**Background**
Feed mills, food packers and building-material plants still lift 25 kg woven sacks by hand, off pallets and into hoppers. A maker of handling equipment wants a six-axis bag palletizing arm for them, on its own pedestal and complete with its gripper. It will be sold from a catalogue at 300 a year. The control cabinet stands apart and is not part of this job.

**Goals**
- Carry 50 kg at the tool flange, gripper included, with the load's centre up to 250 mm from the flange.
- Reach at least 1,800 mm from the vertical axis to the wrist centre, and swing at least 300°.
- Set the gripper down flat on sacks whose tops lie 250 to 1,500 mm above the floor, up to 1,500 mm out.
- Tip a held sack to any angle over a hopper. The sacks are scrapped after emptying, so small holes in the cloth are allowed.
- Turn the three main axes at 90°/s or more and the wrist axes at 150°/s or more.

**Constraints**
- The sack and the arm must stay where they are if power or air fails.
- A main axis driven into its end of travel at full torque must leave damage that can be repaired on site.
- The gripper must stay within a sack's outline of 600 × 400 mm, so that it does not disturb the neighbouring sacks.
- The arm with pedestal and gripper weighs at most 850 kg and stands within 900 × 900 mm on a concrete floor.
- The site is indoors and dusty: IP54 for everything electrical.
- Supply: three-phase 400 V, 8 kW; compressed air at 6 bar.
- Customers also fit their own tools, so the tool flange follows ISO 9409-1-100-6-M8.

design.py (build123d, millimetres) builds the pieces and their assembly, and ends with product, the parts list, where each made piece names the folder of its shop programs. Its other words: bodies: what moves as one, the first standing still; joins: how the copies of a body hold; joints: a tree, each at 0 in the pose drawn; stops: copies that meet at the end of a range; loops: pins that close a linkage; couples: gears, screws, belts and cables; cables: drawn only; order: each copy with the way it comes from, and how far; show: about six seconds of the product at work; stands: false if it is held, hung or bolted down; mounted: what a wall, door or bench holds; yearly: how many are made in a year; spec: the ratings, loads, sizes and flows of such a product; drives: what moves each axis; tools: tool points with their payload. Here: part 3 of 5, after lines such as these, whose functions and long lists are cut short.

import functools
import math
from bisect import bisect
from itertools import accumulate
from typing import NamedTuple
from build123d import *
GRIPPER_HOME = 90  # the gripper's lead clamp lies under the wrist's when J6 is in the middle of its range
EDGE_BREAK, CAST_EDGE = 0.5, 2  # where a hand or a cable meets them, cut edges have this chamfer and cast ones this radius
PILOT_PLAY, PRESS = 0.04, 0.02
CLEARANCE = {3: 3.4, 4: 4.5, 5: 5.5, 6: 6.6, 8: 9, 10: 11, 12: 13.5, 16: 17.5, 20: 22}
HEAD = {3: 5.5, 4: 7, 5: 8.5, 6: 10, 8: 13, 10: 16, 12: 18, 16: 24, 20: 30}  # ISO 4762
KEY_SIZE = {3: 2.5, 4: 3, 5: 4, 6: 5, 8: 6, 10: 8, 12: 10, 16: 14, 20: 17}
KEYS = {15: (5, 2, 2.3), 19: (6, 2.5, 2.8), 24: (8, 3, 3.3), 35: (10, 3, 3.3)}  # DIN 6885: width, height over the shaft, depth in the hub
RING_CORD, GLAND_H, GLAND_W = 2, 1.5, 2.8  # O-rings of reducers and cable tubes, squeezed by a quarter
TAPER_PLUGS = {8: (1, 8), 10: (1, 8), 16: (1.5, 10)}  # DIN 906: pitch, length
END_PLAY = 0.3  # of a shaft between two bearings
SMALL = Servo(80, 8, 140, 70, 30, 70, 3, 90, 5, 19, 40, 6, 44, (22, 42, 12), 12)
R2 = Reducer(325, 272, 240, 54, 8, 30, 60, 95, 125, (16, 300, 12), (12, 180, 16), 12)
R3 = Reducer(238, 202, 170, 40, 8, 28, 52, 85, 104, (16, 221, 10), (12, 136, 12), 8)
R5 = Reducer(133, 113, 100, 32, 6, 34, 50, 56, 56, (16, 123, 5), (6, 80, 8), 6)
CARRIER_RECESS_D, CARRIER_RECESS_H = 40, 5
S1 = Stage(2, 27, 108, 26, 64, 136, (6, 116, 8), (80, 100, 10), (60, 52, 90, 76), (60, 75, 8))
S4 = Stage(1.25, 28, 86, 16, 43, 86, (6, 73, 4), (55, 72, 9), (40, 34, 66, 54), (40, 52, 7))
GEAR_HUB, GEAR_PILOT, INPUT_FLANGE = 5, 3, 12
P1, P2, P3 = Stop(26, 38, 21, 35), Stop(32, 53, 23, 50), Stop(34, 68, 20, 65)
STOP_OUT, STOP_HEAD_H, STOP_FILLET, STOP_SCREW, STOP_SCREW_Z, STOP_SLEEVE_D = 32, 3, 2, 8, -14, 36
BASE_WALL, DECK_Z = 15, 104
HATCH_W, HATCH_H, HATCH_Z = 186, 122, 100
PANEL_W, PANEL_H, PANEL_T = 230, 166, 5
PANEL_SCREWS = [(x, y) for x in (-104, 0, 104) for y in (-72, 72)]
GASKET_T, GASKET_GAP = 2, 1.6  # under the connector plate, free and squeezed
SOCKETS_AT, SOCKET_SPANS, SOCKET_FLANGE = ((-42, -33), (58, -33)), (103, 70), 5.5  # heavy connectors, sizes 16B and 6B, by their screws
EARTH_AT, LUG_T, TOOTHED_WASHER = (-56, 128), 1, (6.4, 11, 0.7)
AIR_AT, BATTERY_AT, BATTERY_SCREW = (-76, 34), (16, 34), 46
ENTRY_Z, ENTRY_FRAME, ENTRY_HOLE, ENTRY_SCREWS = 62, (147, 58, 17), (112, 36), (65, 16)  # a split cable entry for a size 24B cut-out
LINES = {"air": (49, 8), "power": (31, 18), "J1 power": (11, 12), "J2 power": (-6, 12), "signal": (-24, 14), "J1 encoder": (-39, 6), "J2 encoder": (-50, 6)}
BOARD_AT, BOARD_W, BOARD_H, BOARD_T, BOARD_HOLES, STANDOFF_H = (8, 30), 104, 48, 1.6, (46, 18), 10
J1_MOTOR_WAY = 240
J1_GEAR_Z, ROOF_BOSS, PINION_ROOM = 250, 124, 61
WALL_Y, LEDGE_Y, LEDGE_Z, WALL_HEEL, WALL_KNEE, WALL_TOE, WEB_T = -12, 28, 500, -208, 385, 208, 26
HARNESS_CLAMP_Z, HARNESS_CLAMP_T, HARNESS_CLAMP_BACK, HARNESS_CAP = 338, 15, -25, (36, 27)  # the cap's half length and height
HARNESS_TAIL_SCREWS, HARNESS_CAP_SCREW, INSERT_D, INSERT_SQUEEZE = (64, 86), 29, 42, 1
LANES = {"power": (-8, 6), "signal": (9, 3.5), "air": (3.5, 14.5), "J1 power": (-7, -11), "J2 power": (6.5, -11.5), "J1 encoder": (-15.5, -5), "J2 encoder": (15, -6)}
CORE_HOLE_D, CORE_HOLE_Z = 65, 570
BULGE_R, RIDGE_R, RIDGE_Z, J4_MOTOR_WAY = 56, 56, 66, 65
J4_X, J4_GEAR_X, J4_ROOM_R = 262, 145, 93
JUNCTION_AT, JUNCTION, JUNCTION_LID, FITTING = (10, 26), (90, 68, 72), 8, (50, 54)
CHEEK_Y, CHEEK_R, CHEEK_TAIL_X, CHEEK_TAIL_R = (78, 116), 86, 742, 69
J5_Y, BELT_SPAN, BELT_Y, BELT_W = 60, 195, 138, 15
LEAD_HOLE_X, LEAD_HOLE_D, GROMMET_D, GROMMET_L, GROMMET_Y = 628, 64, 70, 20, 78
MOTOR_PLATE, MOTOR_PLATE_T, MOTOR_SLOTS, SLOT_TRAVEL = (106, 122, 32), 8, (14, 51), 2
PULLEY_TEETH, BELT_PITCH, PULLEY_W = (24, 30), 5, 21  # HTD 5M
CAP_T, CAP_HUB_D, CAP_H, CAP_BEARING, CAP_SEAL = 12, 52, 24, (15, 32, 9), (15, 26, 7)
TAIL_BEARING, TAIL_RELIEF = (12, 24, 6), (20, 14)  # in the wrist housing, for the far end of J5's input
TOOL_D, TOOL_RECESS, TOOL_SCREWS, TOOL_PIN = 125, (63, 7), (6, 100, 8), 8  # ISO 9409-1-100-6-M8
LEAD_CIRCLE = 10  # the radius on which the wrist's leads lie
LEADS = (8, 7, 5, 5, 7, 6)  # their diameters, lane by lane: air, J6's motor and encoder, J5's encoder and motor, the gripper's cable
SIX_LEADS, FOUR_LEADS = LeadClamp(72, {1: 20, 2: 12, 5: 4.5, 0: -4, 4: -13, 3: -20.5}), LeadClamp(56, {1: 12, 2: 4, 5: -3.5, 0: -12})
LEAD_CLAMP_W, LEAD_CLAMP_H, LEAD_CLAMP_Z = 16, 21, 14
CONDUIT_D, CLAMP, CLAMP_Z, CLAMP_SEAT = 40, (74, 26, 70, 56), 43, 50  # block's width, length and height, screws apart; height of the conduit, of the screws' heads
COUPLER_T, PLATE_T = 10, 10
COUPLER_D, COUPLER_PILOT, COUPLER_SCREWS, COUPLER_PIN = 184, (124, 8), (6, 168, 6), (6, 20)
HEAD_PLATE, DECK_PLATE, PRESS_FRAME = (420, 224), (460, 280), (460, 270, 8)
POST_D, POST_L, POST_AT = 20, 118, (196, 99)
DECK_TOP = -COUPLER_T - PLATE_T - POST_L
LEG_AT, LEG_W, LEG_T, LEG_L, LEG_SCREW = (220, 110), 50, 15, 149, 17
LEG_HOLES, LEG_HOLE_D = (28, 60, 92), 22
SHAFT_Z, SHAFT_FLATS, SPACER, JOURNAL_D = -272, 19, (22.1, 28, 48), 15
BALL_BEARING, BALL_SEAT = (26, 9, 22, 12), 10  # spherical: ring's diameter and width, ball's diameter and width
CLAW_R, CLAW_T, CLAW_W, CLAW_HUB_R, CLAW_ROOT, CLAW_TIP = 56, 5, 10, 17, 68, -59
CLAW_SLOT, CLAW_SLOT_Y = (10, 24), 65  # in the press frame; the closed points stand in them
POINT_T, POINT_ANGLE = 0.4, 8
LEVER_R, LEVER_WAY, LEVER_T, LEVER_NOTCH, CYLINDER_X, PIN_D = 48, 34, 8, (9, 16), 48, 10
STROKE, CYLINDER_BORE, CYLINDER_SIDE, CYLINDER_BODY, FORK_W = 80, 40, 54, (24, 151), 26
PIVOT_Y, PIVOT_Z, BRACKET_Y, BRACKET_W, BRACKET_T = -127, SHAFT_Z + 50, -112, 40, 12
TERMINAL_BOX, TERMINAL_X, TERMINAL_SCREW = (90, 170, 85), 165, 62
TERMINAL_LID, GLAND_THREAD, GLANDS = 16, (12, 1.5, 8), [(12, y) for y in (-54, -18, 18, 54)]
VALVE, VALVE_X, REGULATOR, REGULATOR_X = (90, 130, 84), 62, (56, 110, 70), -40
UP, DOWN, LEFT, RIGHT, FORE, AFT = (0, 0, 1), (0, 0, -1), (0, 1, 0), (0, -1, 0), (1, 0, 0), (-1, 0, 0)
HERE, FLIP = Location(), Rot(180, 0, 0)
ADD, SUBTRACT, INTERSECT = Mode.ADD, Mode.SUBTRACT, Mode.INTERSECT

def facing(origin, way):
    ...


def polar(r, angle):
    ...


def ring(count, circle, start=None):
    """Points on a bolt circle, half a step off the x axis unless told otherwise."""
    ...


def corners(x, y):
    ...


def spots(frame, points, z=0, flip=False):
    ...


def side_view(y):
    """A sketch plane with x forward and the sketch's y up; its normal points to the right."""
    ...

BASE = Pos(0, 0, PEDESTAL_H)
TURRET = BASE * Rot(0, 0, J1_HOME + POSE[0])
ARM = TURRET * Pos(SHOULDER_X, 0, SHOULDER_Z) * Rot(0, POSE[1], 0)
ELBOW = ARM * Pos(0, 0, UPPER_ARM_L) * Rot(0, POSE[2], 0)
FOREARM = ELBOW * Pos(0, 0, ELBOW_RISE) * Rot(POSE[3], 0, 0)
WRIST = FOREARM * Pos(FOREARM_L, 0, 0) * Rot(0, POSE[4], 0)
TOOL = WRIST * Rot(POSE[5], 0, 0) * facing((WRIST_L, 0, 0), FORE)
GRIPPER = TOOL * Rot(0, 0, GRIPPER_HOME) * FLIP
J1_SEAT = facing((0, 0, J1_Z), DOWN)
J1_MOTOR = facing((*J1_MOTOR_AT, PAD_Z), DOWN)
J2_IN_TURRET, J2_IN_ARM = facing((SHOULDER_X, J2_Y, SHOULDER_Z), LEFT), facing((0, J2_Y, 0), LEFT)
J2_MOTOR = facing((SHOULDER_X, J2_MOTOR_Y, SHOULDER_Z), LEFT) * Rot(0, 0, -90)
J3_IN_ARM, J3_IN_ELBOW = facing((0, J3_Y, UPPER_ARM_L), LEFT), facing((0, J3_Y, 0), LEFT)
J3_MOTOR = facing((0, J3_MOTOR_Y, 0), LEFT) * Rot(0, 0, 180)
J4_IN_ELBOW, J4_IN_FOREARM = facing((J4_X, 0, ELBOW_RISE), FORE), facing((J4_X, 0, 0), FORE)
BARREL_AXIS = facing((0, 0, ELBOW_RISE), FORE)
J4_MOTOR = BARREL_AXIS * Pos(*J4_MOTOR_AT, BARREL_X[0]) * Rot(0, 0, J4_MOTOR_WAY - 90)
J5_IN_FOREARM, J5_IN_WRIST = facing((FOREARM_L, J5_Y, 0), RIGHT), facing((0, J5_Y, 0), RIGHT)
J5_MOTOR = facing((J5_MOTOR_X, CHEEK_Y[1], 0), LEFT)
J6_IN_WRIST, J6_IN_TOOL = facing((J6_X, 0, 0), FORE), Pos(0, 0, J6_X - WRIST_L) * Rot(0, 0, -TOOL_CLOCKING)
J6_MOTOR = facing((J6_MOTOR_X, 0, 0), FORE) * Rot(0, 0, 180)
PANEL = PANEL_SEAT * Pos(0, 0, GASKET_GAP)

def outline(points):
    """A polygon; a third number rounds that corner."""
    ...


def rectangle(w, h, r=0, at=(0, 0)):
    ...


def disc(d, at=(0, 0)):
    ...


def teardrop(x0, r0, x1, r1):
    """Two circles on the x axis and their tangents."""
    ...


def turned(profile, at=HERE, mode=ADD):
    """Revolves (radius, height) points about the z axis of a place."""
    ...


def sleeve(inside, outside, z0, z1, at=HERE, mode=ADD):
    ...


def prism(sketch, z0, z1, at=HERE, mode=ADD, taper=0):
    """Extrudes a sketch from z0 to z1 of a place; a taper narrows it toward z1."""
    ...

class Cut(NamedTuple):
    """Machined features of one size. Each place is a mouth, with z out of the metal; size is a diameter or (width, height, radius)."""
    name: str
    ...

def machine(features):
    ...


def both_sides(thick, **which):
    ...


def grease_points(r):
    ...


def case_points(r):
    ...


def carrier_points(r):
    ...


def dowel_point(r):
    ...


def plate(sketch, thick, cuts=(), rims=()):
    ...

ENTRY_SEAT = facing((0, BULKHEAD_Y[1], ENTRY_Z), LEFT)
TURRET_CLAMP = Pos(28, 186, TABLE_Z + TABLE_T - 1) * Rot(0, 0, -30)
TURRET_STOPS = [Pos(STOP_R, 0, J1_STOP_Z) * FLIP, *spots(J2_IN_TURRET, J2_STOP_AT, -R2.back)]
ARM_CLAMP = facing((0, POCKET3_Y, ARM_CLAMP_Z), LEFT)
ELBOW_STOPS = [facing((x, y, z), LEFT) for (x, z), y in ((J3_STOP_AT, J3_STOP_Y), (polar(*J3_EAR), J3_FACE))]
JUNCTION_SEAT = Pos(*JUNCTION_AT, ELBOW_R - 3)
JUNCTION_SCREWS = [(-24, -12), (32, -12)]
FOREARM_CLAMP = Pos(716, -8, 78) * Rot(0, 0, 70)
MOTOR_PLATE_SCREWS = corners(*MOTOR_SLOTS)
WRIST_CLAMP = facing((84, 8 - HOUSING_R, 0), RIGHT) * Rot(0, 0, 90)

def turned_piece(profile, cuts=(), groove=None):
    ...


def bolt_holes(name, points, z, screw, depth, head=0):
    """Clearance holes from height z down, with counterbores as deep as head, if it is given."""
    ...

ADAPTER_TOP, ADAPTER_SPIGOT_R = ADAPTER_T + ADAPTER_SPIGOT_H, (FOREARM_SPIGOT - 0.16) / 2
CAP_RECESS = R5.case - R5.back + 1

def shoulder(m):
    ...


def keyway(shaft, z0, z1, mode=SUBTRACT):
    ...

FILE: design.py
# ---------------------------------------------------------------- plates
MOTOR_PLATE_CUTS = [Cut("motor pilot bore", "bore", [Pos(0, 0, MOTOR_PLATE_T)], SMALL.pilot, MOTOR_PLATE_T),
                    Cut("motor threads", "tap through", spots(HERE, ring(4, SMALL.pcd), MOTOR_PLATE_T), 5, MOTOR_PLATE_T)]


def motor_plate_blank():
    with BuildSketch() as sketch:
        RectangleRounded(*MOTOR_PLATE)
        Circle(SMALL.pilot / 2 - 1, mode=SUBTRACT)
        with Locations(*MOTOR_PLATE_SCREWS):
            SlotCenterToCenter(2 * SLOT_TRAVEL, CLEARANCE[5] + 0.5, mode=SUBTRACT)
    return sketch.sketch


def make_motor_plate():
    """Slides on its slots to tension the belt. It lies on liquid gasket and shuts the belt room, lapping its hatch by 4 at the least"""
    return plate(motor_plate_blank(), MOTOR_PLATE_T, MOTOR_PLATE_CUTS)


# The harness clamp's tail is screwed to the turret's web; its cap closes on it and squeezes the rubber insert
def cap_holes(y):
    return [facing((side * HARNESS_CAP_SCREW, y, HARNESS_CLAMP_T / 2), LEFT) for side in (-1, 1)]


TAIL_HOLES = [facing((x, HARNESS_CLAMP_BACK, HARNESS_CLAMP_T / 2), RIGHT) for x in HARNESS_TAIL_SCREWS]
HARNESS_CLAMP_CUTS = [Cut("tail holes", "drill", TAIL_HOLES, CLEARANCE[6], WALL_Y - HARNESS_CLAMP_BACK), Cut("cap threads", "tap", cap_holes(0), 5, 15)]
HARNESS_CAP_CUTS = [Cut("screw holes", "drill", cap_holes(HARNESS_CAP[1]), CLEARANCE[5], HARNESS_CAP[1])]


def harness_clamp_blank():
    half, tail = HARNESS_CAP[0], HARNESS_TAIL_SCREWS[1] + 10
    return outline([(-half, 0), (-half, HARNESS_CLAMP_BACK, 6), (tail, HARNESS_CLAMP_BACK, 3), (tail, WALL_Y), (half, WALL_Y, 5), (half, 0)]) - disc(INSERT_D - INSERT_SQUEEZE)


def harness_cap_blank():
    half, high = HARNESS_CAP
    return outline([(-half, 0), (half, 0), (half, high, 2), (-half, high, 2)]) - disc(INSERT_D - INSERT_SQUEEZE)


def make_harness_clamp():
    return plate(harness_clamp_blank(), HARNESS_CLAMP_T, HARNESS_CLAMP_CUTS)


def make_harness_cap():
    return plate(harness_cap_blank(), HARNESS_CLAMP_T, HARNESS_CAP_CUTS)


def around(centre, points):
    return [(centre[0] + x, centre[1] + y) for x, y in points]


def socket_screws(span):
    return corners(span / 2, 16)


def socket_hole(span):
    return span - 17, 35


SOCKET_POINTS = [p for at, span in zip(SOCKETS_AT, SOCKET_SPANS) for p in around(at, socket_screws(span))]
BATTERY_POINTS = around(BATTERY_AT, [(-BATTERY_SCREW, -24), (BATTERY_SCREW, 24)])
STANDOFF_POINTS = around(BOARD_AT, corners(*BOARD_HOLES))
PANEL_CUTS = [Cut("socket and battery box threads", "tap through", spots(HERE, SOCKET_POINTS + BATTERY_POINTS, PANEL_T), 4, PANEL_T),
              Cut("standoff threads", "tap through", spots(HERE, STANDOFF_POINTS, PANEL_T), 3, PANEL_T)]


def panel_blank():
    with BuildSketch() as sketch:
        RectangleRounded(PANEL_W, PANEL_H, 10)
        with Locations(*PANEL_SCREWS):
            Circle(CLEARANCE[5] / 2 + 0.25, mode=SUBTRACT)
        for at, span in zip(SOCKETS_AT, SOCKET_SPANS):
            with Locations(at):
                RectangleRounded(*socket_hole(span), 3, mode=SUBTRACT)
        with Locations(BATTERY_AT, AIR_AT):
            Circle(CLEARANCE[12] / 2, mode=SUBTRACT)
    return sketch.sketch


def make_connector_plate():
    return plate(panel_blank(), PANEL_T, PANEL_CUTS)


def gasket_blank():
    with BuildSketch() as sketch:
        RectangleRounded(PANEL_W, PANEL_H, 10)
        RectangleRounded(HATCH_W, HATCH_H, 12, mode=SUBTRACT)
        with Locations(*PANEL_SCREWS):
            Circle(CLEARANCE[5] / 2 + 0.25, mode=SUBTRACT)
    return sketch.sketch


def make_panel_gasket():
    return plate(gasket_blank(), GASKET_T)


def make_battery_board():
    """Feeds the six encoders from the back-up cell"""
    with BuildPart() as board:
        with BuildSketch():
            Rectangle(BOARD_W, BOARD_H)
            with Locations(*corners(*BOARD_HOLES)):
                Circle(1.6, mode=SUBTRACT)
        extrude(amount=BOARD_T)
    return board.part


# ---------------------------------------------------------------- gripper
# The coupler stays on the tool flange; the gripper comes off it whole, by six screws from above.
COUPLER_SPIGOT, COUPLER_FOOT, COUPLER_L = (TOOL_RECESS[0] - 0.1) / 2, (COUPLER_PILOT[0] - 0.1) / 2, COUPLER_T + COUPLER_PILOT[1]
COUPLER_PROFILE = [(20, -COUPLER_L), (COUPLER_FOOT - 1, -COUPLER_L), (COUPLER_FOOT, 1 - COUPLER_L), (COUPLER_FOOT, -COUPLER_T), (COUPLER_D / 2 - 0.5, -COUPLER_T),
                   (COUPLER_D / 2, 0.5 - COUPLER_T),
                   (COUPLER_D / 2, -0.5), (COUPLER_D / 2 - 0.5, 0), (COUPLER_SPIGOT, 0), (COUPLER_SPIGOT, 5), (COUPLER_SPIGOT - 1, 6), (20, 6)]
COUPLER_PIN_AT = [(COUPLER_SCREWS[1] / 2, 0)]
COUPLER_TOOL_SCREWS, COUPLER_TOOL_PIN = ring(*TOOL_SCREWS[:2], GRIPPER_HOME + 180 / TOOL_SCREWS[0]), polar(TOOL_SCREWS[1] / 2, GRIPPER_HOME)
COUPLER_CUTS = [*bolt_holes("tool screw holes", COUPLER_TOOL_SCREWS, 0, 8, COUPLER_L), *bolt_holes("gripper screw holes", ring(*COUPLER_SCREWS[:2]), 0, 6, COUPLER_T),
                Cut("tool pin hole", "ream", [Pos(*COUPLER_TOOL_PIN)], TOOL_PIN - PRESS, COUPLER_L),
                Cut("gripper pin hole", "ream", spots(HERE, COUPLER_PIN_AT), COUPLER_PIN[0] - PRESS, COUPLER_T)]
HEAD_CLAMP = Pos(124, 0, PLATE_T) * Rot(0, 0, 90)
POSTS, LEGS = corners(*POST_AT), corners(*LEG_AT)
LEG_POINTS = [p for leg in LEGS for p in around(leg, [(0, -LEG_SCREW), (0, LEG_SCREW)])]
SIDES = (HERE, Rot(0, 0, 180))  # the two claw sets are alike
BRACKET_POINTS = [(s * CYLINDER_X, s * (BRACKET_Y + y)) for s in (1, -1) for y in (-12, 12)]
TERMINAL_POINTS = corners(TERMINAL_X, TERMINAL_SCREW)
VALVE_POINTS = [(VALVE_X, y) for y in (-50, 50)] + [(REGULATOR_X, y) for y in (-42, 42)]
HEAD_CUTS = [Cut("pilot bore", "bore", [Pos(0, 0, PLATE_T)], COUPLER_PILOT[0], PLATE_T, 0.5), Cut("pilot bore", "lead-in", [FLIP], COUPLER_PILOT[0], PLATE_T / 2, EDGE_BREAK),
             Cut("coupler threads", "tap through", spots(HERE, ring(*COUPLER_SCREWS[:2]), PLATE_T), 6, PLATE_T),
             Cut("pin slot", "pocket", spots(HERE, COUPLER_PIN_AT, PLATE_T), (COUPLER_PIN[0] + 3, COUPLER_PIN[0] + 2 * PILOT_PLAY, COUPLER_PIN[0] / 2), PLATE_T),
             Cut("lead clamp threads", "tap through", spots(HEAD_CLAMP, FOUR_LEADS.screws), 4, PLATE_T),
             *bolt_holes("post screw holes", POSTS, PLATE_T, 8, PLATE_T), *bolt_holes("terminal box screw holes", TERMINAL_POINTS, PLATE_T, 5, PLATE_T)]
DECK_CUTS = [*bolt_holes("post screw holes", POSTS, PLATE_T, 8, PLATE_T), *bolt_holes("leg and bracket screw holes", LEG_POINTS + BRACKET_POINTS, PLATE_T, 6, PLATE_T),
             *bolt_holes("valve screw holes", VALVE_POINTS, PLATE_T, 5, PLATE_T)]
FRAME_CUTS = bolt_holes("leg screw holes", LEG_POINTS, PRESS_FRAME[2], 6, PRESS_FRAME[2])
HEAD_RIMS = both_sides(PLATE_T, windows=True, where=lambda p: math.hypot(p.X, p.Y) > COUPLER_D / 2)  # the bore has its lead-ins
DECK_RIMS, FRAME_RIMS = both_sides(PLATE_T, windows=True), both_sides(PRESS_FRAME[2], windows=True)


def make_tool_coupler():
    return turned_piece(COUPLER_PROFILE, COUPLER_CUTS)


def windowed(size, windows):
    with BuildSketch() as sketch:
        RectangleRounded(*size[:2], 8)
        for x, y, w, h in windows:
            with Locations((x, y)):
                RectangleRounded(w, h, 10, mode=SUBTRACT)
    return sketch.sketch


def head_blank():
    return windowed(HEAD_PLATE, [(x, y, 34, 46) for x, y in corners(101, 74)]) - disc(COUPLER_PILOT[0] - 2)


def deck_blank():
    return windowed(DECK_PLATE, [(x, 0, 100, 150) for x in (-150, 165)] + [(0, y, 26, 60) for y in (-92, 92)])


def frame_blank():
    with BuildSketch() as sketch:
        add(windowed(PRESS_FRAME, [(x, 0, 190, 88) for x in (-107, 107)]))
        with Locations(*[(side * (x + CLAW_T / 2), side * CLAW_SLOT_Y) for side in (1, -1) for x, thick in zip(STACK_AT, STACK) if thick == CLAW_T]):
            SlotOverall(*CLAW_SLOT[::-1], rotation=90, mode=SUBTRACT)
    return sketch.sketch


def make_head_plate():
    return plate(head_blank(), PLATE_T, HEAD_CUTS, HEAD_RIMS)


def make_deck_plate():
    return plate(deck_blank(), PLATE_T, DECK_CUTS, DECK_RIMS)


def make_press_frame():
    return plate(frame_blank(), PRESS_FRAME[2], FRAME_CUTS, FRAME_RIMS)


POST_PROFILE = [(0, 0), (POST_D / 2 - 0.5, 0), (POST_D / 2, 0.5), (POST_D / 2, POST_L - 0.5), (POST_D / 2 - 0.5, POST_L), (0, POST_L)]
POST_CUTS = [Cut("threads", "tap", [Pos(0, 0, POST_L), FLIP], 8, 18)]


def make_post():
    return turned_piece(POST_PROFILE, POST_CUTS)


# Legs and brackets lie flat, with x across and y up from their foot or pin.
LEG_FOOT = DECK_TOP - PLATE_T - LEG_L
LEG_CUTS = [Cut("lightening holes", "pocket", spots(HERE, [(0, LEG_L - y) for y in LEG_HOLES], LEG_T), LEG_HOLE_D, LEG_T),
            Cut("bearing relief", "pocket", [Pos(0, SHAFT_Z - LEG_FOOT, LEG_T)], BALL_BEARING[2], LEG_T),
            Cut("bearing seat", "bore", [Pos(0, SHAFT_Z - LEG_FOOT, LEG_T)], BALL_BEARING[0] - PRESS, BALL_SEAT, 0.5),
            Cut("top threads", "tap", [facing((x, LEG_L, LEG_T / 2), LEFT) for x in (-LEG_SCREW, LEG_SCREW)], 6, 14),
            Cut("foot threads", "tap", [facing((x, 0, LEG_T / 2), RIGHT) for x in (-LEG_SCREW, LEG_SCREW)], 6, 14)]
BRACKET_L = DECK_TOP - PLATE_T - PIVOT_Z
BRACKET_CUTS = [Cut("pin hole", "ream", [Pos(0, 0, BRACKET_T)], PIN_D, BRACKET_T),
                Cut("top threads", "tap", [facing((BRACKET_Y - PIVOT_Y + x, BRACKET_L, BRACKET_T / 2), LEFT) for x in (-12, 12)], 6, 14)]


def leg_blank():
    return rectangle(LEG_W, LEG_L, 0, (0, LEG_L / 2))


def bracket_blank():
    outer, inner = (BRACKET_Y - PIVOT_Y + side * BRACKET_W / 2 for side in (-1, 1))
    return outline([(-13, -13, 12), (13, -13, 12), (13, 26, 20), (inner, 50, 12), (inner, BRACKET_L), (outer, BRACKET_L), (outer, 50, 20), (-13, 26, 20)])


def make_leg():
    return plate(leg_blank(), LEG_T, LEG_CUTS)


def make_cylinder_bracket():
    return plate(bracket_blank(), BRACKET_T, BRACKET_CUTS)


# Claws, lever and spacers are threaded on a hexagon bar, and the two journals' screws clamp the stack
STACK = [SPACER[2], CLAW_T, SPACER[2], CLAW_T, SPACER[2], SPACER[2], SPACER[2], LEVER_T, SPACER[2], CLAW_T, SPACER[2], CLAW_T, SPACER[2]]
STACK_HALF = sum(STACK) / 2
STACK_AT = list(accumulate(STACK, initial=-STACK_HALF))
BALL_X = LEG_AT[0] - LEG_T / 2 + BALL_SEAT - BALL_BEARING[1] / 2
JOURNAL_R, JOURNAL_FOOT, JOURNAL_SPIGOT = JOURNAL_D / 2 - 0.03, BALL_X - BALL_BEARING[3] / 2 - END_PLAY - STACK_HALF, 7
JOURNAL_L, SHAFT_HALF = BALL_X + BALL_BEARING[3] / 2 - STACK_HALF, STACK_HALF - JOURNAL_SPIGOT - 1
ENDS = (HERE, Rot(0, 180, 0))
SHAFT_CUTS = [Cut("threads", "tap", [end * Pos(0, 0, SHAFT_HALF) for end in ENDS], 8, 18)]


def hexagon(flats, r=0):
    with BuildSketch() as sketch:
        RegularPolygon(flats / 2, 6, major_radius=False)
        if r:
            fillet(sketch.vertices(), r)
    return sketch.sketch


def make_claw_shaft():
    with BuildPart() as shaft:
        prism(hexagon(SHAFT_FLATS), -SHAFT_HALF, SHAFT_HALF)
        machine(SHAFT_CUTS)
    return shaft.part


SPACER_PROFILE = [(SPACER[0] / 2 + 0.3, 0), (SPACER[1] / 2 - 0.3, 0), (SPACER[1] / 2, 0.3), (SPACER[1] / 2, SPACER[2] - 0.3), (SPACER[1] / 2 - 0.3, SPACER[2]),
                  (SPACER[0] / 2 + 0.3, SPACER[2]),
                  (SPACER[0] / 2, SPACER[2] - 0.3), (SPACER[0] / 2, 0.3)]


def make_claw_spacer():
    return turned_piece(SPACER_PROFILE)


JOURNAL_PROFILE = [(0, -JOURNAL_SPIGOT), (SPACER[0] / 2 - 0.55, -JOURNAL_SPIGOT), (SPACER[0] / 2 - 0.05, 0.5 - JOURNAL_SPIGOT), (SPACER[0] / 2 - 0.05, 0),
                   (SPACER[1] / 2, 0), (SPACER[1] / 2, 4),
                   (JOURNAL_D / 2 + 1.5, 4), (JOURNAL_D / 2 + 1.5, JOURNAL_FOOT), (JOURNAL_R, JOURNAL_FOOT), (JOURNAL_R, JOURNAL_L - 0.5), (JOURNAL_R - 0.5, JOURNAL_L),
                   (0, JOURNAL_L)]
JOURNAL_CUTS = bolt_holes("screw hole", [(0, 0)], JOURNAL_L, 8, JOURNAL_L + JOURNAL_SPIGOT)


def make_journal_pin():
    return turned_piece(JOURNAL_PROFILE, JOURNAL_CUTS)


# Claws and levers are drawn closed, with x outward and y up.
def claw_blank():
    """A spoke and a sickle. Its needle point comes up out of the sack again, into the press frame, so that the cloth hangs in a closed eye"""
    root, tip = CLAW_ROOT - 90, CLAW_TIP - 90
    outer, inner = CLAW_R + CLAW_W / 2, CLAW_R - CLAW_W / 2
    with BuildSketch() as sketch:
        with BuildLine():
            back = ThreePointArc(polar(outer, root), polar(outer - 0.5, (root + tip) / 2), polar(CLAW_R + 0.6, tip))
            belly = ThreePointArc(polar(inner, root), polar(inner + 0.5, (root + tip) / 2), polar(CLAW_R - 0.6, tip))
            Line(back @ 0, belly @ 0)
            Line(back @ 1, belly @ 1)
        make_face()
        add(Rot(0, 0, root) * teardrop(0, CLAW_HUB_R, CLAW_R - 1.5, CLAW_W / 2 + 2))
        add(hexagon(SHAFT_FLATS + 0.2, 0.5), mode=SUBTRACT)
    return sketch.sketch


LEVER_PIN = polar(LEVER_R, LEVER_WAY)
PIN_TO_PIN = (LEG_AT[1] + LEVER_PIN[0] - PIVOT_Y, SHAFT_Z + LEVER_PIN[1] - PIVOT_Z)
PIN_SPAN, CYLINDER_TILT = math.hypot(*PIN_TO_PIN), math.degrees(math.atan2(*PIN_TO_PIN[::-1]))
LEVER_CUTS = [Cut("pin hole", "ream", [Pos(*LEVER_PIN, LEVER_T)], PIN_D, LEVER_T)]


def lever_blank():
    with BuildSketch() as sketch:
        add(Rot(0, 0, LEVER_WAY) * teardrop(0, CLAW_HUB_R + 1, LEVER_R, 12))
        add(rectangle(60, 60, 3, (LEVER_NOTCH[0] - 30, LEVER_NOTCH[1] + 30)), mode=SUBTRACT)  # clears the root of the clevis
        add(hexagon(SHAFT_FLATS + 0.2, 0.5), mode=SUBTRACT)
    return sketch.sketch


def make_claw():
    """Both sides are ground to the point."""
    with BuildPart() as claw:
        extrude(claw_blank(), CLAW_T)
        for side in (-1, 1):
            low, high = (CLAW_T / 2 + side * (POINT_T / 2 + along * math.tan(math.radians(POINT_ANGLE))) for along in (-1, 25))
            prism(outline([(-1, low), (25, high), (-1, high)]), CLAW_R - 15, CLAW_R + 15, Rot(0, 0, CLAW_TIP - 90) * Plane.YZ.location, SUBTRACT)
    return claw.part


def make_claw_lever():
    return plate(lever_blank(), LEVER_T, LEVER_CUTS)


# ---------------------------------------------------------------- bought: servos, from the flange's face
def stack(m):
    """Where the stator begins and ends, and where the brake does."""
    front = -m.bearing[2] - 12
    brake = 14 - m.body
    return front, brake + m.body // 6 + m.bearing[2] + 12, brake + m.body // 6, brake


def plug_places(m):
    """The power socket on the frame and the encoder's on its cap, both toward -x."""
    return facing((-m.side / 2 - 4, 0, 24 - m.body), AFT), facing((-m.cap_d / 2 - 4, 0, -m.body - m.cap / 2), AFT)


def seal_groove(m):
    return round(m.pilot) + 4, 1.5


def servo_housing_cuts(m):
    return [Cut("flange holes", "drill", spots(HERE, ring(4, m.pcd)), CLEARANCE[m.screw], m.flange), Cut("power socket", "tap through", [plug_places(m)[0]], m.plug, 8)]


def make_servo_housing(m):
    front, back, brake_top, brake = stack(m)
    notch = m.pcd / 2 / math.sqrt(2) - HEAD[m.screw] / 2 - 1.5
    (bore, cord), wide = seal_groove(m), m.side / 2
    with BuildPart() as housing:
        with BuildSketch():
            Rectangle(m.side, m.side)
            with Locations(*corners(notch + wide / 2, notch + wide / 2)):
                RectangleRounded(wide, wide, HEAD[m.screw] / 2 + 1, mode=SUBTRACT)
            fillet([v for v in vertices() if max(abs(v.X), abs(v.Y)) > wide - 0.1], m.side / 30)
        extrude(amount=-m.body)
        prism(rectangle(m.side, m.side) & disc(m.pcd + 2.5 * m.screw), 0, -m.flange)
        turned([(0, 0), (m.pilot / 2 - 0.02, 0), (m.pilot / 2 - 0.02, m.pilot_h - 0.5), (m.pilot / 2 - 0.5, m.pilot_h), (0, m.pilot_h)])
        prism(rectangle(m.plug + 8, m.plug + 8, 3), 0, -5, plug_places(m)[0])
        sleeve(bore - 0.2, bore + 2 * cord + 0.8, -0.78 * cord, 0, mode=SUBTRACT)
        inner, race, room = m.bearing[0] / 2 + 1, m.bearing[1] / 2, wide - 5
        turned([(0, m.pilot_h), (inner, m.pilot_h), (inner, -5), (race, -5), (race, front + 7), (room, front + 7), (room, back - 7), (race, back - 7),
                (race, brake_top + 5), (inner + 3, brake_top + 5),
                (inner + 3, brake_top), (room - 6, brake_top), (room - 6, brake), (inner, brake), (inner, -m.body), (0, -m.body)], mode=SUBTRACT)
        machine(servo_housing_cuts(m))
    return housing.part


def make_servo_stator(m):
    with BuildPart() as stator:
        sleeve(m.rotor_d + 1.5, m.side - 10, stack(m)[1], stack(m)[0])
    return stator.part


def rotor_cuts(m):
    return [Cut("end thread", "tap", [Pos(0, 0, m.shaft_l)], m.shaft_screw, 2.5 * m.shaft_screw)]

def make_servo_rotor(m):
    """Shaft with its key, magnet drum, brake disc and encoder disc."""
    front, back, brake_top, brake = stack(m)
    r, shaft, (width, height, _) = m.bearing[0] / 2, m.shaft / 2 - 0.005, KEYS[m.shaft]
    with BuildPart() as rotor:
        turned([(0, m.shaft_l), (shaft - 0.5, m.shaft_l), (shaft, m.shaft_l - 0.5), (shaft, shoulder(m)), (r, shoulder(m)), (r, front + 7), (r + 2, front + 7),
                (r + 2, front), (m.rotor_d / 2, front),
                (m.rotor_d / 2, back), (r + 2, back), (r + 2, back - 7), (r, back - 7), (r, brake + 5), (m.rotor_d / 2, brake + 5), (m.rotor_d / 2, brake + 1),
                (5, brake + 1),
                (5, -m.body - 6), (m.cap_d / 4, -m.body - 6), (m.cap_d / 4, -m.body - 7), (0, -m.body - 7)])
        prism(rectangle(m.shaft / 2 + height, width - 0.02, 0, ((m.shaft / 2 + height) / 2, 0)), shoulder(m) + 5, m.shaft_l - 3)
        machine(rotor_cuts(m))
    return rotor.part


def make_servo_bearing(m):
    with BuildPart() as bearing:
        sleeve(m.bearing[0] + 0.06, m.bearing[1], 0.05, m.bearing[2] - 0.05)
    return bearing.part


def make_servo_brake(m):
    with BuildPart() as brake:
        sleeve(m.bearing[0] + 6, m.side - 22, stack(m)[3] + 5.3, stack(m)[2])
    return brake.part


def encoder_cuts(m):
    return [Cut("encoder socket", "tap through", [plug_places(m)[1]], 12, 8)]


def make_servo_encoder(m):
    with BuildPart() as encoder:
        turned([(0, -m.body - m.cap), (m.cap_d / 2 - 1, -m.body - m.cap, 6), (m.cap_d / 2, -m.body), (m.cap_d / 2 - 6, -m.body), (m.cap_d / 2 - 6, -m.body - 9),
                (0, -m.body - 9)])
        prism(rectangle(18, 20, 3), 0, -8, plug_places(m)[1])
        sleeve(0, m.cap_d / 3, -m.body - m.cap, 1 - m.body - m.cap, mode=SUBTRACT)
        machine(encoder_cuts(m))
    return encoder.part


PLUG = {20: (27, 20, 46), 12: (15, 11, 26)}  # thread: body across, height of its bend, length


def make_plug(thread):
    """An angled round plug; its lead leaves toward +x, the motor's front."""
    d, high, long = PLUG[thread]
    with BuildPart() as plug:
        turned([(0, -7), (thread / 2, -7), (thread / 2, 0), (d / 2 - 1, 0), (d / 2 - 1, high + d / 2 + 1, 4), (0, high + d / 2 + 1)])
        turned([(0, 0), (d / 2 - 2, 0), (d / 2 - 2, long * 0.4), (d / 2, long * 0.4), (d / 2, long * 0.75), (d / 2 - 3, long), (0, long)], facing((0, 0, high), FORE))
    return plug.part


# ---------------------------------------------------------------- bought: cycloidal reducers, from the carrier's face
def main_bearings(r):
    """Inside and outside diameter, width, and the two depths."""
    half, width = (r.pilot - r.carrier) // 4, round(r.length / 7)
    return r.carrier - 2 * half, r.carrier + 2 * half, width, (-r.lip - 3 - width, 7 - r.case)


def pilot_ring(r):
    """The O-ring on the pilot: bore, cord and depth."""
    return r.pilot - 2 * GLAND_H, RING_CORD, -r.back - GLAND_W


def face_ring(r):
    """The bore of the O-ring in the carrier's face, inside its screws."""
    return sum(r.grease_ways) + 6 if r.grease_ways else max(r.bore, CARRIER_RECESS_D) + 8


def make_reducer_case(r):
    pilot, bore = (r.pilot - PILOT_PLAY) / 2, r.carrier / 2 + 0.5
    _, outside, width, depths = main_bearings(r)
    ring_bore, cord, ring_z = pilot_ring(r)
    with BuildPart() as case:
        turned([(bore, -r.lip), (pilot - 0.5, -r.lip), (pilot, -r.lip - 0.5), (pilot, -r.front), (r.od / 2 - 1, -r.front), (r.od / 2, -r.front - 1),
                (r.od / 2, 0.5 - r.back), (r.od / 2 - 0.5, -r.back),
                (pilot, -r.back), (pilot, 0.5 - r.case), (pilot - 0.5, -r.case), (bore, -r.case)])
        for z in depths:
            sleeve(r.carrier, outside, z, z + width, mode=SUBTRACT)
        sleeve(ring_bore, r.pilot, ring_z - 0.7 * cord, ring_z + 0.7 * cord, mode=SUBTRACT)
        machine([Cut("screw holes", "drill", spots(HERE, case_points(r), -r.front), CLEARANCE[r.case_screws[2]], r.back - r.front)])
    return case.part


def carrier_cuts(r):
    return [Cut("threads", "tap", spots(HERE, carrier_points(r)), r.carrier_screws[2], 1.75 * r.carrier_screws[2] + 2),
            Cut("dowel hole", "ream", spots(HERE, dowel_point(r)), r.dowel, 1.5 * r.dowel + 1)]


def make_reducer_carrier(r):
    outer, mouth = (r.carrier - PILOT_PLAY) / 2, max(r.bore, CARRIER_RECESS_D) / 2
    inside, _, width, depths = main_bearings(r)
    with BuildPart() as carrier:
        turned([(mouth + 0.5, 0), (outer - 0.5, 0), (outer, -0.5), (outer, -r.length), (r.bore / 2, -r.length), (r.bore / 2, -CARRIER_RECESS_H),
                *[(mouth, -CARRIER_RECESS_H)] * (mouth > r.bore / 2), (mouth, -0.5)])
        for z in depths:
            sleeve(inside - 0.06, r.carrier, z - 0.03, z + width + 0.03, mode=SUBTRACT)
        sleeve(face_ring(r) - 0.2, face_ring(r) + 2 * GLAND_W, -GLAND_H, 0, mode=SUBTRACT)
        if r.grease_ways:
            _, seat, deep = r.input_bearing
            sleeve(0, seat, -r.length, deep - r.length, mode=SUBTRACT)
            sleeve(0, seat - 6, -r.length, deep + 1 - r.length, mode=SUBTRACT)
            machine([Cut("grease ways", "drill", spots(HERE, grease_points(r)), r.grease_ways[1], r.length)])
        machine(carrier_cuts(r))
    return carrier.part


def make_main_bearing(r):
    inside, outside, width, _ = main_bearings(r)
    with BuildPart() as bearing:
        sleeve(inside, outside, 0, width)
    return bearing.part


def make_input_bearing(r):
    """In the back of a hollow reducer's carrier; it bears the centre gear's weight and, with the gear's own, its tooth load."""
    bore, outside, width = r.input_bearing
    return make_ring(bore + 0.06, outside, width)


def hollow_input_cuts(s):
    return [Cut("threads", "tap through", spots(HERE, ring(*s.screws[:2])), s.screws[2], INPUT_FLANGE)]


def make_hollow_input(s, r, reach):
    """The centre pinion of a hollow reducer, from the face that takes the centre gear; reach: to the carrier's back."""
    pilot, body, journal, seated = s.sleeve / 2 + 5 - PILOT_PLAY / 2, r.bore / 2 - 0.1, r.input_bearing[0] / 2, -reach - r.input_bearing[2]
    with BuildPart() as part:
        turned([(s.sleeve / 2, GEAR_PILOT), (pilot - 0.5, GEAR_PILOT), (pilot, GEAR_PILOT - 0.5), (pilot, 0), (s.flange / 2, 0), (s.flange / 2, -INPUT_FLANGE),
                (journal + 2.5, -INPUT_FLANGE),
                (journal + 2.5, 0.03 - reach), (journal, 0.03 - reach), (journal, seated), (body, seated), (body, -reach - r.length / 2),
                (s.sleeve / 2, -reach - r.length / 2)])
        machine(hollow_input_cuts(s))
    return part.part


INPUT_END = {R2: 118, R3: 88, R5: 78}  # from the motor's flange


def make_input_gear(m, r):
    """Goes over the motor's shaft and key, and is held by the end screw."""
    with BuildPart() as gear:
        turned([(m.shaft / 2 + 0.5, shoulder(m)), (r.bore / 2 - 1, shoulder(m)), (r.bore / 2 - 1, INPUT_END[r] - 1), (r.bore / 2 - 2, INPUT_END[r]),
                (CLEARANCE[m.shaft_screw] / 2, INPUT_END[r]),
                (CLEARANCE[m.shaft_screw] / 2, m.shaft_l + 1), (m.shaft / 2, m.shaft_l + 1), (m.shaft / 2, shoulder(m) + 0.5)])
        keyway(m.shaft, 0, m.shaft_l)
    return gear.part


PULLEY_Z = BELT_Y - (PULLEY_W - BELT_W) / 2
PULLEY_KEY = facing((CAP_BEARING[0] / 2 + KEYS[CAP_BEARING[0]][1], 0, PULLEY_Z + PULLEY_W / 2 - J5_Y - R5.back), FORE)


def make_j5_input():
    """The input gear with a keyed shaft for the pulley and a journal at its far end, from the back of the reducer's flange."""
    r, tail, end = (CAP_BEARING[0] + PRESS / 2) / 2, (TAIL_BEARING[0] + PRESS / 2) / 2, PULLEY_Z + PULLEY_W - J5_Y - R5.back
    gear, foot = R5.bore / 2 - 1, -R5.back - TAIL_BEARING[2]
    with BuildPart() as part:
        turned([(0, foot), (tail - 0.5, foot), (tail, foot + 0.5), (tail, -R5.back), (tail + 1.5, -R5.back), (tail + 1.5, -36), (gear, -36), (gear, CAP_RECESS - 2),
                (r + 2, CAP_RECESS - 2), (r + 2, CAP_RECESS), (r, CAP_RECESS), (r, end - 0.5), (r - 0.5, end), (0, end)])
        add(PULLEY_KEY * make_pulley_key(2 * PRESS), mode=SUBTRACT)
    return part.part


def make_pulley_key(less=PRESS):
    """DIN 6885 A"""
    width = KEYS[CAP_BEARING[0]][0]
    with BuildPart() as key:
        with BuildSketch():
            SlotOverall(PULLEY_W - 5, width - less)
        extrude(amount=-width)
    return key.part


def pulley_radius(teeth):
    return teeth * BELT_PITCH / 2 / math.pi - 0.57


def pulley_cuts(teeth, shaft):
    return [Cut("set screw", "tap through", [facing((-pulley_radius(teeth), 0, PULLEY_W / 2), AFT)], 4, pulley_radius(teeth) - shaft / 2 + 1)]


def make_pulley(teeth, shaft):
    """Only the motor's has flanges, so that the belt slides off the other."""
    r = pulley_radius(teeth)
    with BuildPart() as pulley:
        with BuildSketch():
            Circle(r)
            with PolarLocations(r - 0.6, teeth):
                Circle(1.55, mode=SUBTRACT)
        extrude(amount=PULLEY_W)
        for z in (0, PULLEY_W - 2) if teeth == PULLEY_TEETH[0] else ():
            sleeve(0, 2 * r + 6, z, z + 2)
        sleeve(0, shaft, 0, PULLEY_W, mode=SUBTRACT)
        keyway(shaft, 0, PULLEY_W)
        machine(pulley_cuts(teeth, shaft))
    return pulley.part


def make_belt():
    """Without its teeth"""
    small, large = (pulley_radius(n) for n in PULLEY_TEETH)
    with BuildPart() as belt:
        prism(teardrop(0, small + 1.7, BELT_SPAN, large + 1.7), 0, BELT_W)
        prism(teardrop(0, small, BELT_SPAN, large), 0, BELT_W, mode=SUBTRACT)
    return belt.part


# ---------------------------------------------------------------- bought: small parts
@functools.cache
def make_screw(size, length):
    """ISO 4762"""
    head = HEAD[size] / 2
    with BuildPart() as screw:
        turned([(0, -length), (size / 2 - 0.5, -length), (size / 2, 0.5 - length), (size / 2, 0), (head, 0), (head, 0.9 * size), (head - 0.1 * size, size), (0, size)])
        with BuildSketch(Plane.XY.offset(size)):
            RegularPolygon(KEY_SIZE[size] / 2, 6, major_radius=False)
        extrude(amount=-0.55 * size, mode=SUBTRACT)
    return screw.part


def make_nut(size, flats, high):
    with BuildPart() as nut:
        with BuildSketch():
            RegularPolygon(flats / 2, 6, major_radius=False)
        extrude(amount=high)
        turned([(size / 2, 0), (flats / 2, 0), (flats * 0.6, flats * 0.06), (flats * 0.6, high - flats * 0.06), (flats / 2, high), (size / 2, high)], mode=INTERSECT)
    return nut.part


def make_ring(inside, outside, high):
    with BuildPart() as part:
        sleeve(inside, outside, 0, high)
    return part.part


def make_dowel(d, length):
    return turned_piece([(0, 0), (0.4 * d, 0), (d / 2, 0.1 * d), (d / 2, length - 0.1 * d), (0.4 * d, length), (0, length)])


def make_race(size, inner):
    bore, outside, width = size
    step = (outside - bore) / 3
    return make_ring(bore, bore + step, width) if inner else make_ring(bore + step + 0.1, outside, width)


def make_lip_seal(size):
    bore, outside, width = size[0] / 2, size[1] / 2, size[2]
    return turned_piece([(bore - 0.1, 1.5), (bore + 1.5, 0), (bore + 2.2, 0), (bore + 2.2, width - 2), (outside - 1.5, width - 2), (outside - 1.5, 0), (outside, 0),
                         (outside, width), (bore + 1, width)])


def make_o_ring(bore, cord):
    with BuildPart() as part:
        Torus((bore + cord) / 2, cord / 2)
    return part.part


def make_stop_sleeve(pin):
    """It is pushed on over the pin's coned head."""
    bore, high = pin.stem / 2 - 0.15, STOP_OUT - STOP_HEAD_H
    return turned_piece([(bore + 1.5, 0), (STOP_SLEEVE_D / 2, 0), (STOP_SLEEVE_D / 2, high), (bore + 1.5, high), (bore, high - 1.5), (bore, 1.5)])


def make_blanking_plug():
    r = CORE_HOLE_D / 2 + 0.3
    return turned_piece([(0, 3), (r + 4, 3, 2), (r + 4, 0), (r, 0), (r, -10), (r - 1.5, -12), (r - 4, -12), (r - 4, 0), (0, 0)])


def make_conduit_clamp():
    """Its two halves as one solid, without the rib that holds the corrugations"""
    width, length, high, apart = CLAMP
    with BuildPart() as clamp:
        prism(outline([(-width / 2, 0), (width / 2, 0), (width / 2, high, 6), (-width / 2, high, 6)]), -length / 2, length / 2, side_view(0).location)
        sleeve(0, CONDUIT_D + 1, -length, length, facing((0, 0, CLAMP_Z), LEFT), SUBTRACT)
        machine(bolt_holes("screw holes", [(-apart / 2, 0), (apart / 2, 0)], high, 6, high, high - CLAMP_SEAT))
    return clamp.part


def make_lead_clamp(kind):
    """Its two halves and their rubber insert as one solid"""
    with BuildPart() as clamp:
        add(make_case((kind.length, LEAD_CLAMP_W, LEAD_CLAMP_H), 3, bolt_holes("screw holes", kind.screws, LEAD_CLAMP_H, 4, LEAD_CLAMP_H, 4)))
        for k, x in kind.lanes.items():
            sleeve(0, LEADS[k], -LEAD_CLAMP_W, LEAD_CLAMP_W, facing((x, 0, LEAD_CLAMP_Z), LEFT), SUBTRACT)
    return clamp.part


def make_harness_insert():
    """Its slits are left out"""
    with BuildPart() as insert:
        sleeve(0, INSERT_D, 0, HARNESS_CLAMP_T)
        for line, lane in LANES.items():
            sleeve(0, LINES[line][1], 0, HARNESS_CLAMP_T, Pos(*lane), SUBTRACT)
    return insert.part


def make_cable_entry():
    """Its split frame, gasket and slit grommets as one solid"""
    with BuildPart() as entry:
        add(make_case(ENTRY_FRAME, 6, bolt_holes("screw holes", corners(*ENTRY_SCREWS), ENTRY_FRAME[2], 5, ENTRY_FRAME[2], 5)))
        for x, d in LINES.values():
            sleeve(0, d, 0, ENTRY_FRAME[2], Pos(x, 0, 0), SUBTRACT)
    return entry.part


CONDUIT_END = Pos(-8, JUNCTION[1] / 2 - 10, 28) * Rot(0, 0, 40) * Rot(0, -30, 0) * facing((FITTING[1], 0, 0), FORE)


def make_junction_box():
    """With its lid and the conduit's fitting; the plugs inside, one for each lead, are not drawn"""
    with BuildPart() as box:
        add(make_case(JUNCTION, 6, bolt_holes("screw holes", JUNCTION_SCREWS, JUNCTION[2], 5, JUNCTION[2], 20)))
        prism(rectangle(JUNCTION[0] + 2, JUNCTION[1] + 2) - rectangle(JUNCTION[0] - 2, JUNCTION[1] - 2, 5), JUNCTION[2] - JUNCTION_LID, JUNCTION[2] - JUNCTION_LID + 1,
              mode=SUBTRACT)
        sleeve(0, CONDUIT_D + 4, -FITTING[1], -18, CONDUIT_END)
        sleeve(0, FITTING[0], -18, 0, CONDUIT_END)
    return box.part


def make_case(size, radius, cuts=()):
    """A bought box, standing on z = 0."""
    with BuildPart() as case:
        prism(rectangle(*size[:2], radius), 0, size[2])
        fillet(case.faces().sort_by(Axis.Z)[-1].edges(), radius / 2)
        machine(cuts)
    return case.part


TERMINAL_CUTS = [Cut("threads", "tap", spots(HERE, [(0, -TERMINAL_SCREW), (0, TERMINAL_SCREW)], 0, True), 5, 12),
                 Cut("gland threads", "tap", spots(HERE, GLANDS, TERMINAL_BOX[2]), GLAND_THREAD[0], GLAND_THREAD[2] + 3, fine=GLAND_THREAD[1])]


def make_terminal_box():
    """Its lid faces outward, and its glands down."""
    deep, long, high = TERMINAL_BOX
    with BuildPart() as box:
        add(make_case(TERMINAL_BOX, 8, TERMINAL_CUTS))
        prism(rectangle(long + 2, high + 2, 0, (0, high / 2)) - rectangle(long - 2, high - 2, 4, (0, high / 2)), deep / 2 - TERMINAL_LID, deep / 2 - TERMINAL_LID + 1,
              Plane.YZ.location, SUBTRACT)
    return box.part


def make_cable_gland():
    size, _, length = GLAND_THREAD
    with BuildPart() as gland:
        turned([(0, -length), (size / 2, -length), (size / 2, 5.5), (8.4, 5.5), (8.4, 16), (size / 2, 22), (0, 22)])
        prism(hexagon(15), 0, 3.5)
        sleeve(0, 4, -length, 22, mode=SUBTRACT)
    return gland.part


def make_taper_plug(size):
    """DIN 906"""
    return make_set_screw(size, TAPER_PLUGS[size][1])


def make_set_screw(size, length):
    """ISO 4026"""
    with BuildPart() as screw:
        turned([(0, -length), (size / 3, -length), (size / 2, size / 6 - length), (size / 2, 0), (0, 0)])
        with BuildSketch():
            RegularPolygon(size / 4, 6, major_radius=False)
        extrude(amount=-min(size, length) / 2, mode=SUBTRACT)
    return screw.part


def make_socket(span):
    """Bulkhead housing with its gasket, insert and latch pins."""
    long, wide = socket_hole(span)
    with BuildPart() as socket:
        prism(rectangle(span + 10, 43, 4), 0, SOCKET_FLANGE)
        prism(rectangle(span - 12, 40, 5), SOCKET_FLANGE, 29)
        prism(rectangle(long - 2, wide - 2, 4), 0, -12)
        prism(rectangle(span - 24, 28, 3), 29, 17, mode=SUBTRACT)
        for x in (-span / 5, span / 5):
            for side in (LEFT, RIGHT):
                sleeve(0, 6, 19, 25, facing((x, 0, 20), side))
        machine(bolt_holes("screw holes", socket_screws(span), SOCKET_FLANGE, 4, SOCKET_FLANGE))
    return socket.part


def make_earth_lug():
    with BuildPart() as lug:
        prism(teardrop(0, 6, 14, 3), 0, LUG_T)
        sleeve(0, 5.6, 10, 22, facing((0, 0, 3), FORE))
        sleeve(0, 6.4, 0, LUG_T, mode=SUBTRACT)
    return lug.part


def lead_at(k):
    """The kth of the six lanes in which the wrist's leads lie."""
    return polar(LEAD_CIRCLE, 60 * k)


def make_lead_grommet():
    """Grips the leads where they leave the forearm; its slits are left out"""
    with BuildPart() as grommet:
        turned([(0, -GROMMET_L), (GROMMET_D / 2 - 1, -GROMMET_L), (GROMMET_D / 2 + 0.3, 2 - GROMMET_L), (GROMMET_D / 2 + 0.3, 0, 2), (0, 0)])
        for k, d in enumerate(LEADS):
            sleeve(0, d, -GROMMET_L, 0, Pos(*(-v for v in lead_at(k))), SUBTRACT)
    return grommet.part


def make_air_inlet():
    return turned_piece([(4, -14), (6, -14), (6, 0), (9.5, 0), (9.5, 8), (7, 8), (7, 22), (4, 22)])


def make_standoff():
    with BuildPart() as standoff:
        with BuildSketch():
            RegularPolygon(2.75, 6, major_radius=False)
        extrude(amount=STANDOFF_H)
        sleeve(0, 3, 1 - PANEL_T, 0)
        sleeve(0, 3, STANDOFF_H - 7, STANDOFF_H, mode=SUBTRACT)
    return standoff.part


def fork(length, gap, way):
    """A clevis round a pin on the z axis, reaching that way along x."""
    prism(outline([(-12 * way, -12, 8), (length * way, -12), (length * way, 12), (-12 * way, 12, 8)]), -FORK_W / 2, FORK_W / 2)
    prism(rectangle(2 * length - 12, 30), -gap / 2, gap / 2, mode=SUBTRACT)
    sleeve(0, PIN_D, -FORK_W, FORK_W, mode=SUBTRACT)


PISTON = (CYLINDER_BODY[0] + 14, 16)  # where the bore begins; the piston's length
# The closing port and the opening one, along the barrel; their hoses' place beside it, and how far the fittings reach toward them
AIR_PORTS, AIR_PORT_Z, AIR_PORT_OUT = (CYLINDER_BODY[0] + 10, CYLINDER_BODY[1] - 10), -CYLINDER_SIDE / 2 - 11, 14
ALONG_X = facing((0, 0, 0), FORE)


def make_cylinder_barrel():
    """ISO 21287, from its rear pin, with the fittings in its ports as one solid"""
    with BuildPart() as barrel:
        fork(CYLINDER_BODY[0], BRACKET_T + 0.4, 1)
        prism(rectangle(CYLINDER_SIDE, CYLINDER_SIDE, 8), *CYLINDER_BODY, ALONG_X)
        for x, long, pilot in zip(AIR_PORTS, (32, 20), (FORE, AFT)):  # the check valve, and the tee that its pilot line comes from
            sleeve(0, 16, 0, long, facing((x, 0, -CYLINDER_SIDE / 2), DOWN))
            sleeve(0, 10, 0, AIR_PORT_OUT, facing((x, 0, AIR_PORT_Z), LEFT))
            sleeve(0, 8, 0, AIR_PORT_OUT, facing((x, 0, AIR_PORT_Z), pilot))
        sleeve(0, CYLINDER_BORE, PISTON[0], PISTON[0] + PISTON[1] + STROKE, ALONG_X, SUBTRACT)
        sleeve(0, 12.1, PISTON[0], CYLINDER_BODY[1], ALONG_X, SUBTRACT)
    return barrel.part


def make_cylinder_rod():
    """Piston, rod and clevis, run out, from the clevis pin"""
    piston = PISTON[0] + STROKE - PIN_SPAN
    with BuildPart() as rod:
        fork(40, LEVER_T + 0.6, -1)
        sleeve(0, 12, piston, -39, ALONG_X)
        sleeve(0, CYLINDER_BORE - 0.1, piston, piston + PISTON[1], ALONG_X)
    return rod.part


def make_clevis_pin():
    r, end = PIN_D / 2 - 0.03, -FORK_W - 0.2
    return turned_piece([(0, 3), (7, 3), (7, 0), (r, 0), (r, end), (4, end), (4, end - 1.05), (r, end - 1.05), (r, end - 3), (r - 0.5, end - 3.5), (0, end - 3.5)])


def make_e_clip():
    with BuildPart() as clip:
        sleeve(8, 16, 0, 1)
        prism(outline([(0, -3.2), (9, -4.5), (9, 4.5), (0, 3.2)]), 0, 1, mode=SUBTRACT)
    return clip.part


def make_spherical_bearing():
    """Its ring and its ball as one solid"""
    outside, width, ball, long = BALL_BEARING
    with BuildPart() as bearing:
        Sphere(ball / 2)
        sleeve(0, outside, -width / 2, width / 2)
        sleeve(JOURNAL_D, outside + 2, -long / 2, long / 2, mode=INTERSECT)
    return bearing.part


# ---------------------------------------------------------------- where everything sits
AT_J1, AT_J2, AT_J3, AT_J4 = TURRET * J1_SEAT, TURRET * J2_IN_TURRET, ELBOW * J3_IN_ELBOW, ELBOW * J4_IN_ELBOW
AT_J5, AT_J6 = FOREARM * J5_IN_FOREARM, WRIST * J6_IN_WRIST
OUT_J1, OUT_J2, OUT_J3, OUT_J4 = BASE * J1_SEAT, ARM * J2_IN_ARM, ARM * J3_IN_ARM, FOREARM * J4_IN_FOREARM
OUT_J5, OUT_J6 = WRIST * J5_IN_WRIST, TOOL * J6_IN_TOOL
M1, M2, M3, M4, M5, M6 = TURRET * J1_MOTOR, TURRET * J2_MOTOR, ELBOW * J3_MOTOR, ELBOW * J4_MOTOR, FOREARM * J5_MOTOR, WRIST * J6_MOTOR
PINION_1, PINION_4 = M1 * Rot(0, 0, 180 - J1_MOTOR_WAY), M4 * Rot(0, 0, -90)
WHEEL_1 = TURRET * Pos(0, 0, J1_GEAR_Z) * Rot(0, 0, J1_MOTOR_WAY + 180 / S1.wheel)
WHEEL_4 = ELBOW * BARREL_AXIS * Pos(0, 0, J4_GEAR_X + S4.width) * Rot(0, 0, J4_MOTOR_WAY + 180 / S4.wheel) * FLIP
TUBE_1, TUBE_4 = BASE * Pos(0, 0, DECK_Z), OUT_J4 * Pos(0, 0, ADAPTER_TOP) * FLIP
CAP = AT_J5 * Pos(0, 0, -R5.back) * FLIP
PULLEYS = [M5 * Pos(0, 0, PULLEY_Z - CHEEK_Y[1]), M5 * Pos(BELT_SPAN, 0, PULLEY_Z - CHEEK_Y[1])]
AT_PANEL = BASE * PANEL
PANEL_FRONT, BOARD = AT_PANEL * Pos(0, 0, PANEL_T), AT_PANEL * Pos(*BOARD_AT, -STANDOFF_H) * FLIP
BATTERY_BOX = (104, 60, 30)
# axis: (pin, body, places)
STOPS = {"J1": (P1, "turret", [TURRET * TURRET_STOPS[0]]), "J2": (P2, "turret", [TURRET * p for p in TURRET_STOPS[1:]]), "J3": (P3, "elbow", [ELBOW * p for p in ELBOW_STOPS])}
ENTRY, JUNCTION_BOX, TAIL = BASE * ENTRY_SEAT, ELBOW * JUNCTION_SEAT, CAP * Pos(0, 0, -R5.back - TAIL_BEARING[2])
CLAMPS = [TURRET * TURRET_CLAMP, ARM * ARM_CLAMP]
HEAD_UNDER, DECK = GRIPPER * Pos(0, 0, -COUPLER_T - PLATE_T), GRIPPER * Pos(0, 0, DECK_TOP - PLATE_T)
LEAD_CLAMPS = [FOREARM * FOREARM_CLAMP, WRIST * WRIST_CLAMP, HEAD_UNDER * HEAD_CLAMP]
LEAD_CLAMP_KINDS = [SIX_LEADS, FOUR_LEADS, FOUR_LEADS]
HARNESS_CLAMP = TURRET * Pos(0, 0, HARNESS_CLAMP_Z)
ACROSS = Plane.YZ.location  # a flat piece of the gripper, with its x outward and its z along the claw shafts
SHAFTS = [GRIPPER * side * Pos(0, LEG_AT[1], SHAFT_Z) * ACROSS for side in SIDES]
BRACKETS = [GRIPPER * side * Pos(CYLINDER_X, PIVOT_Y, PIVOT_Z) * ACROSS for side in SIDES]
PIVOTS = [p * Rot(0, 0, CYLINDER_TILT) for p in BRACKETS]
TERMINALS = [HEAD_UNDER * side * Pos(TERMINAL_X, 0, 0) * FLIP for side in SIDES]
GLAND_SEATS = [p for box in TERMINALS for p in spots(box, GLANDS, TERMINAL_BOX[2])]
CLEVISES = [p * Pos(PIN_SPAN, 0, 0) for p in PIVOTS]
SHAFT_ENDS = [shaft * end for shaft in SHAFTS for end in ENDS]
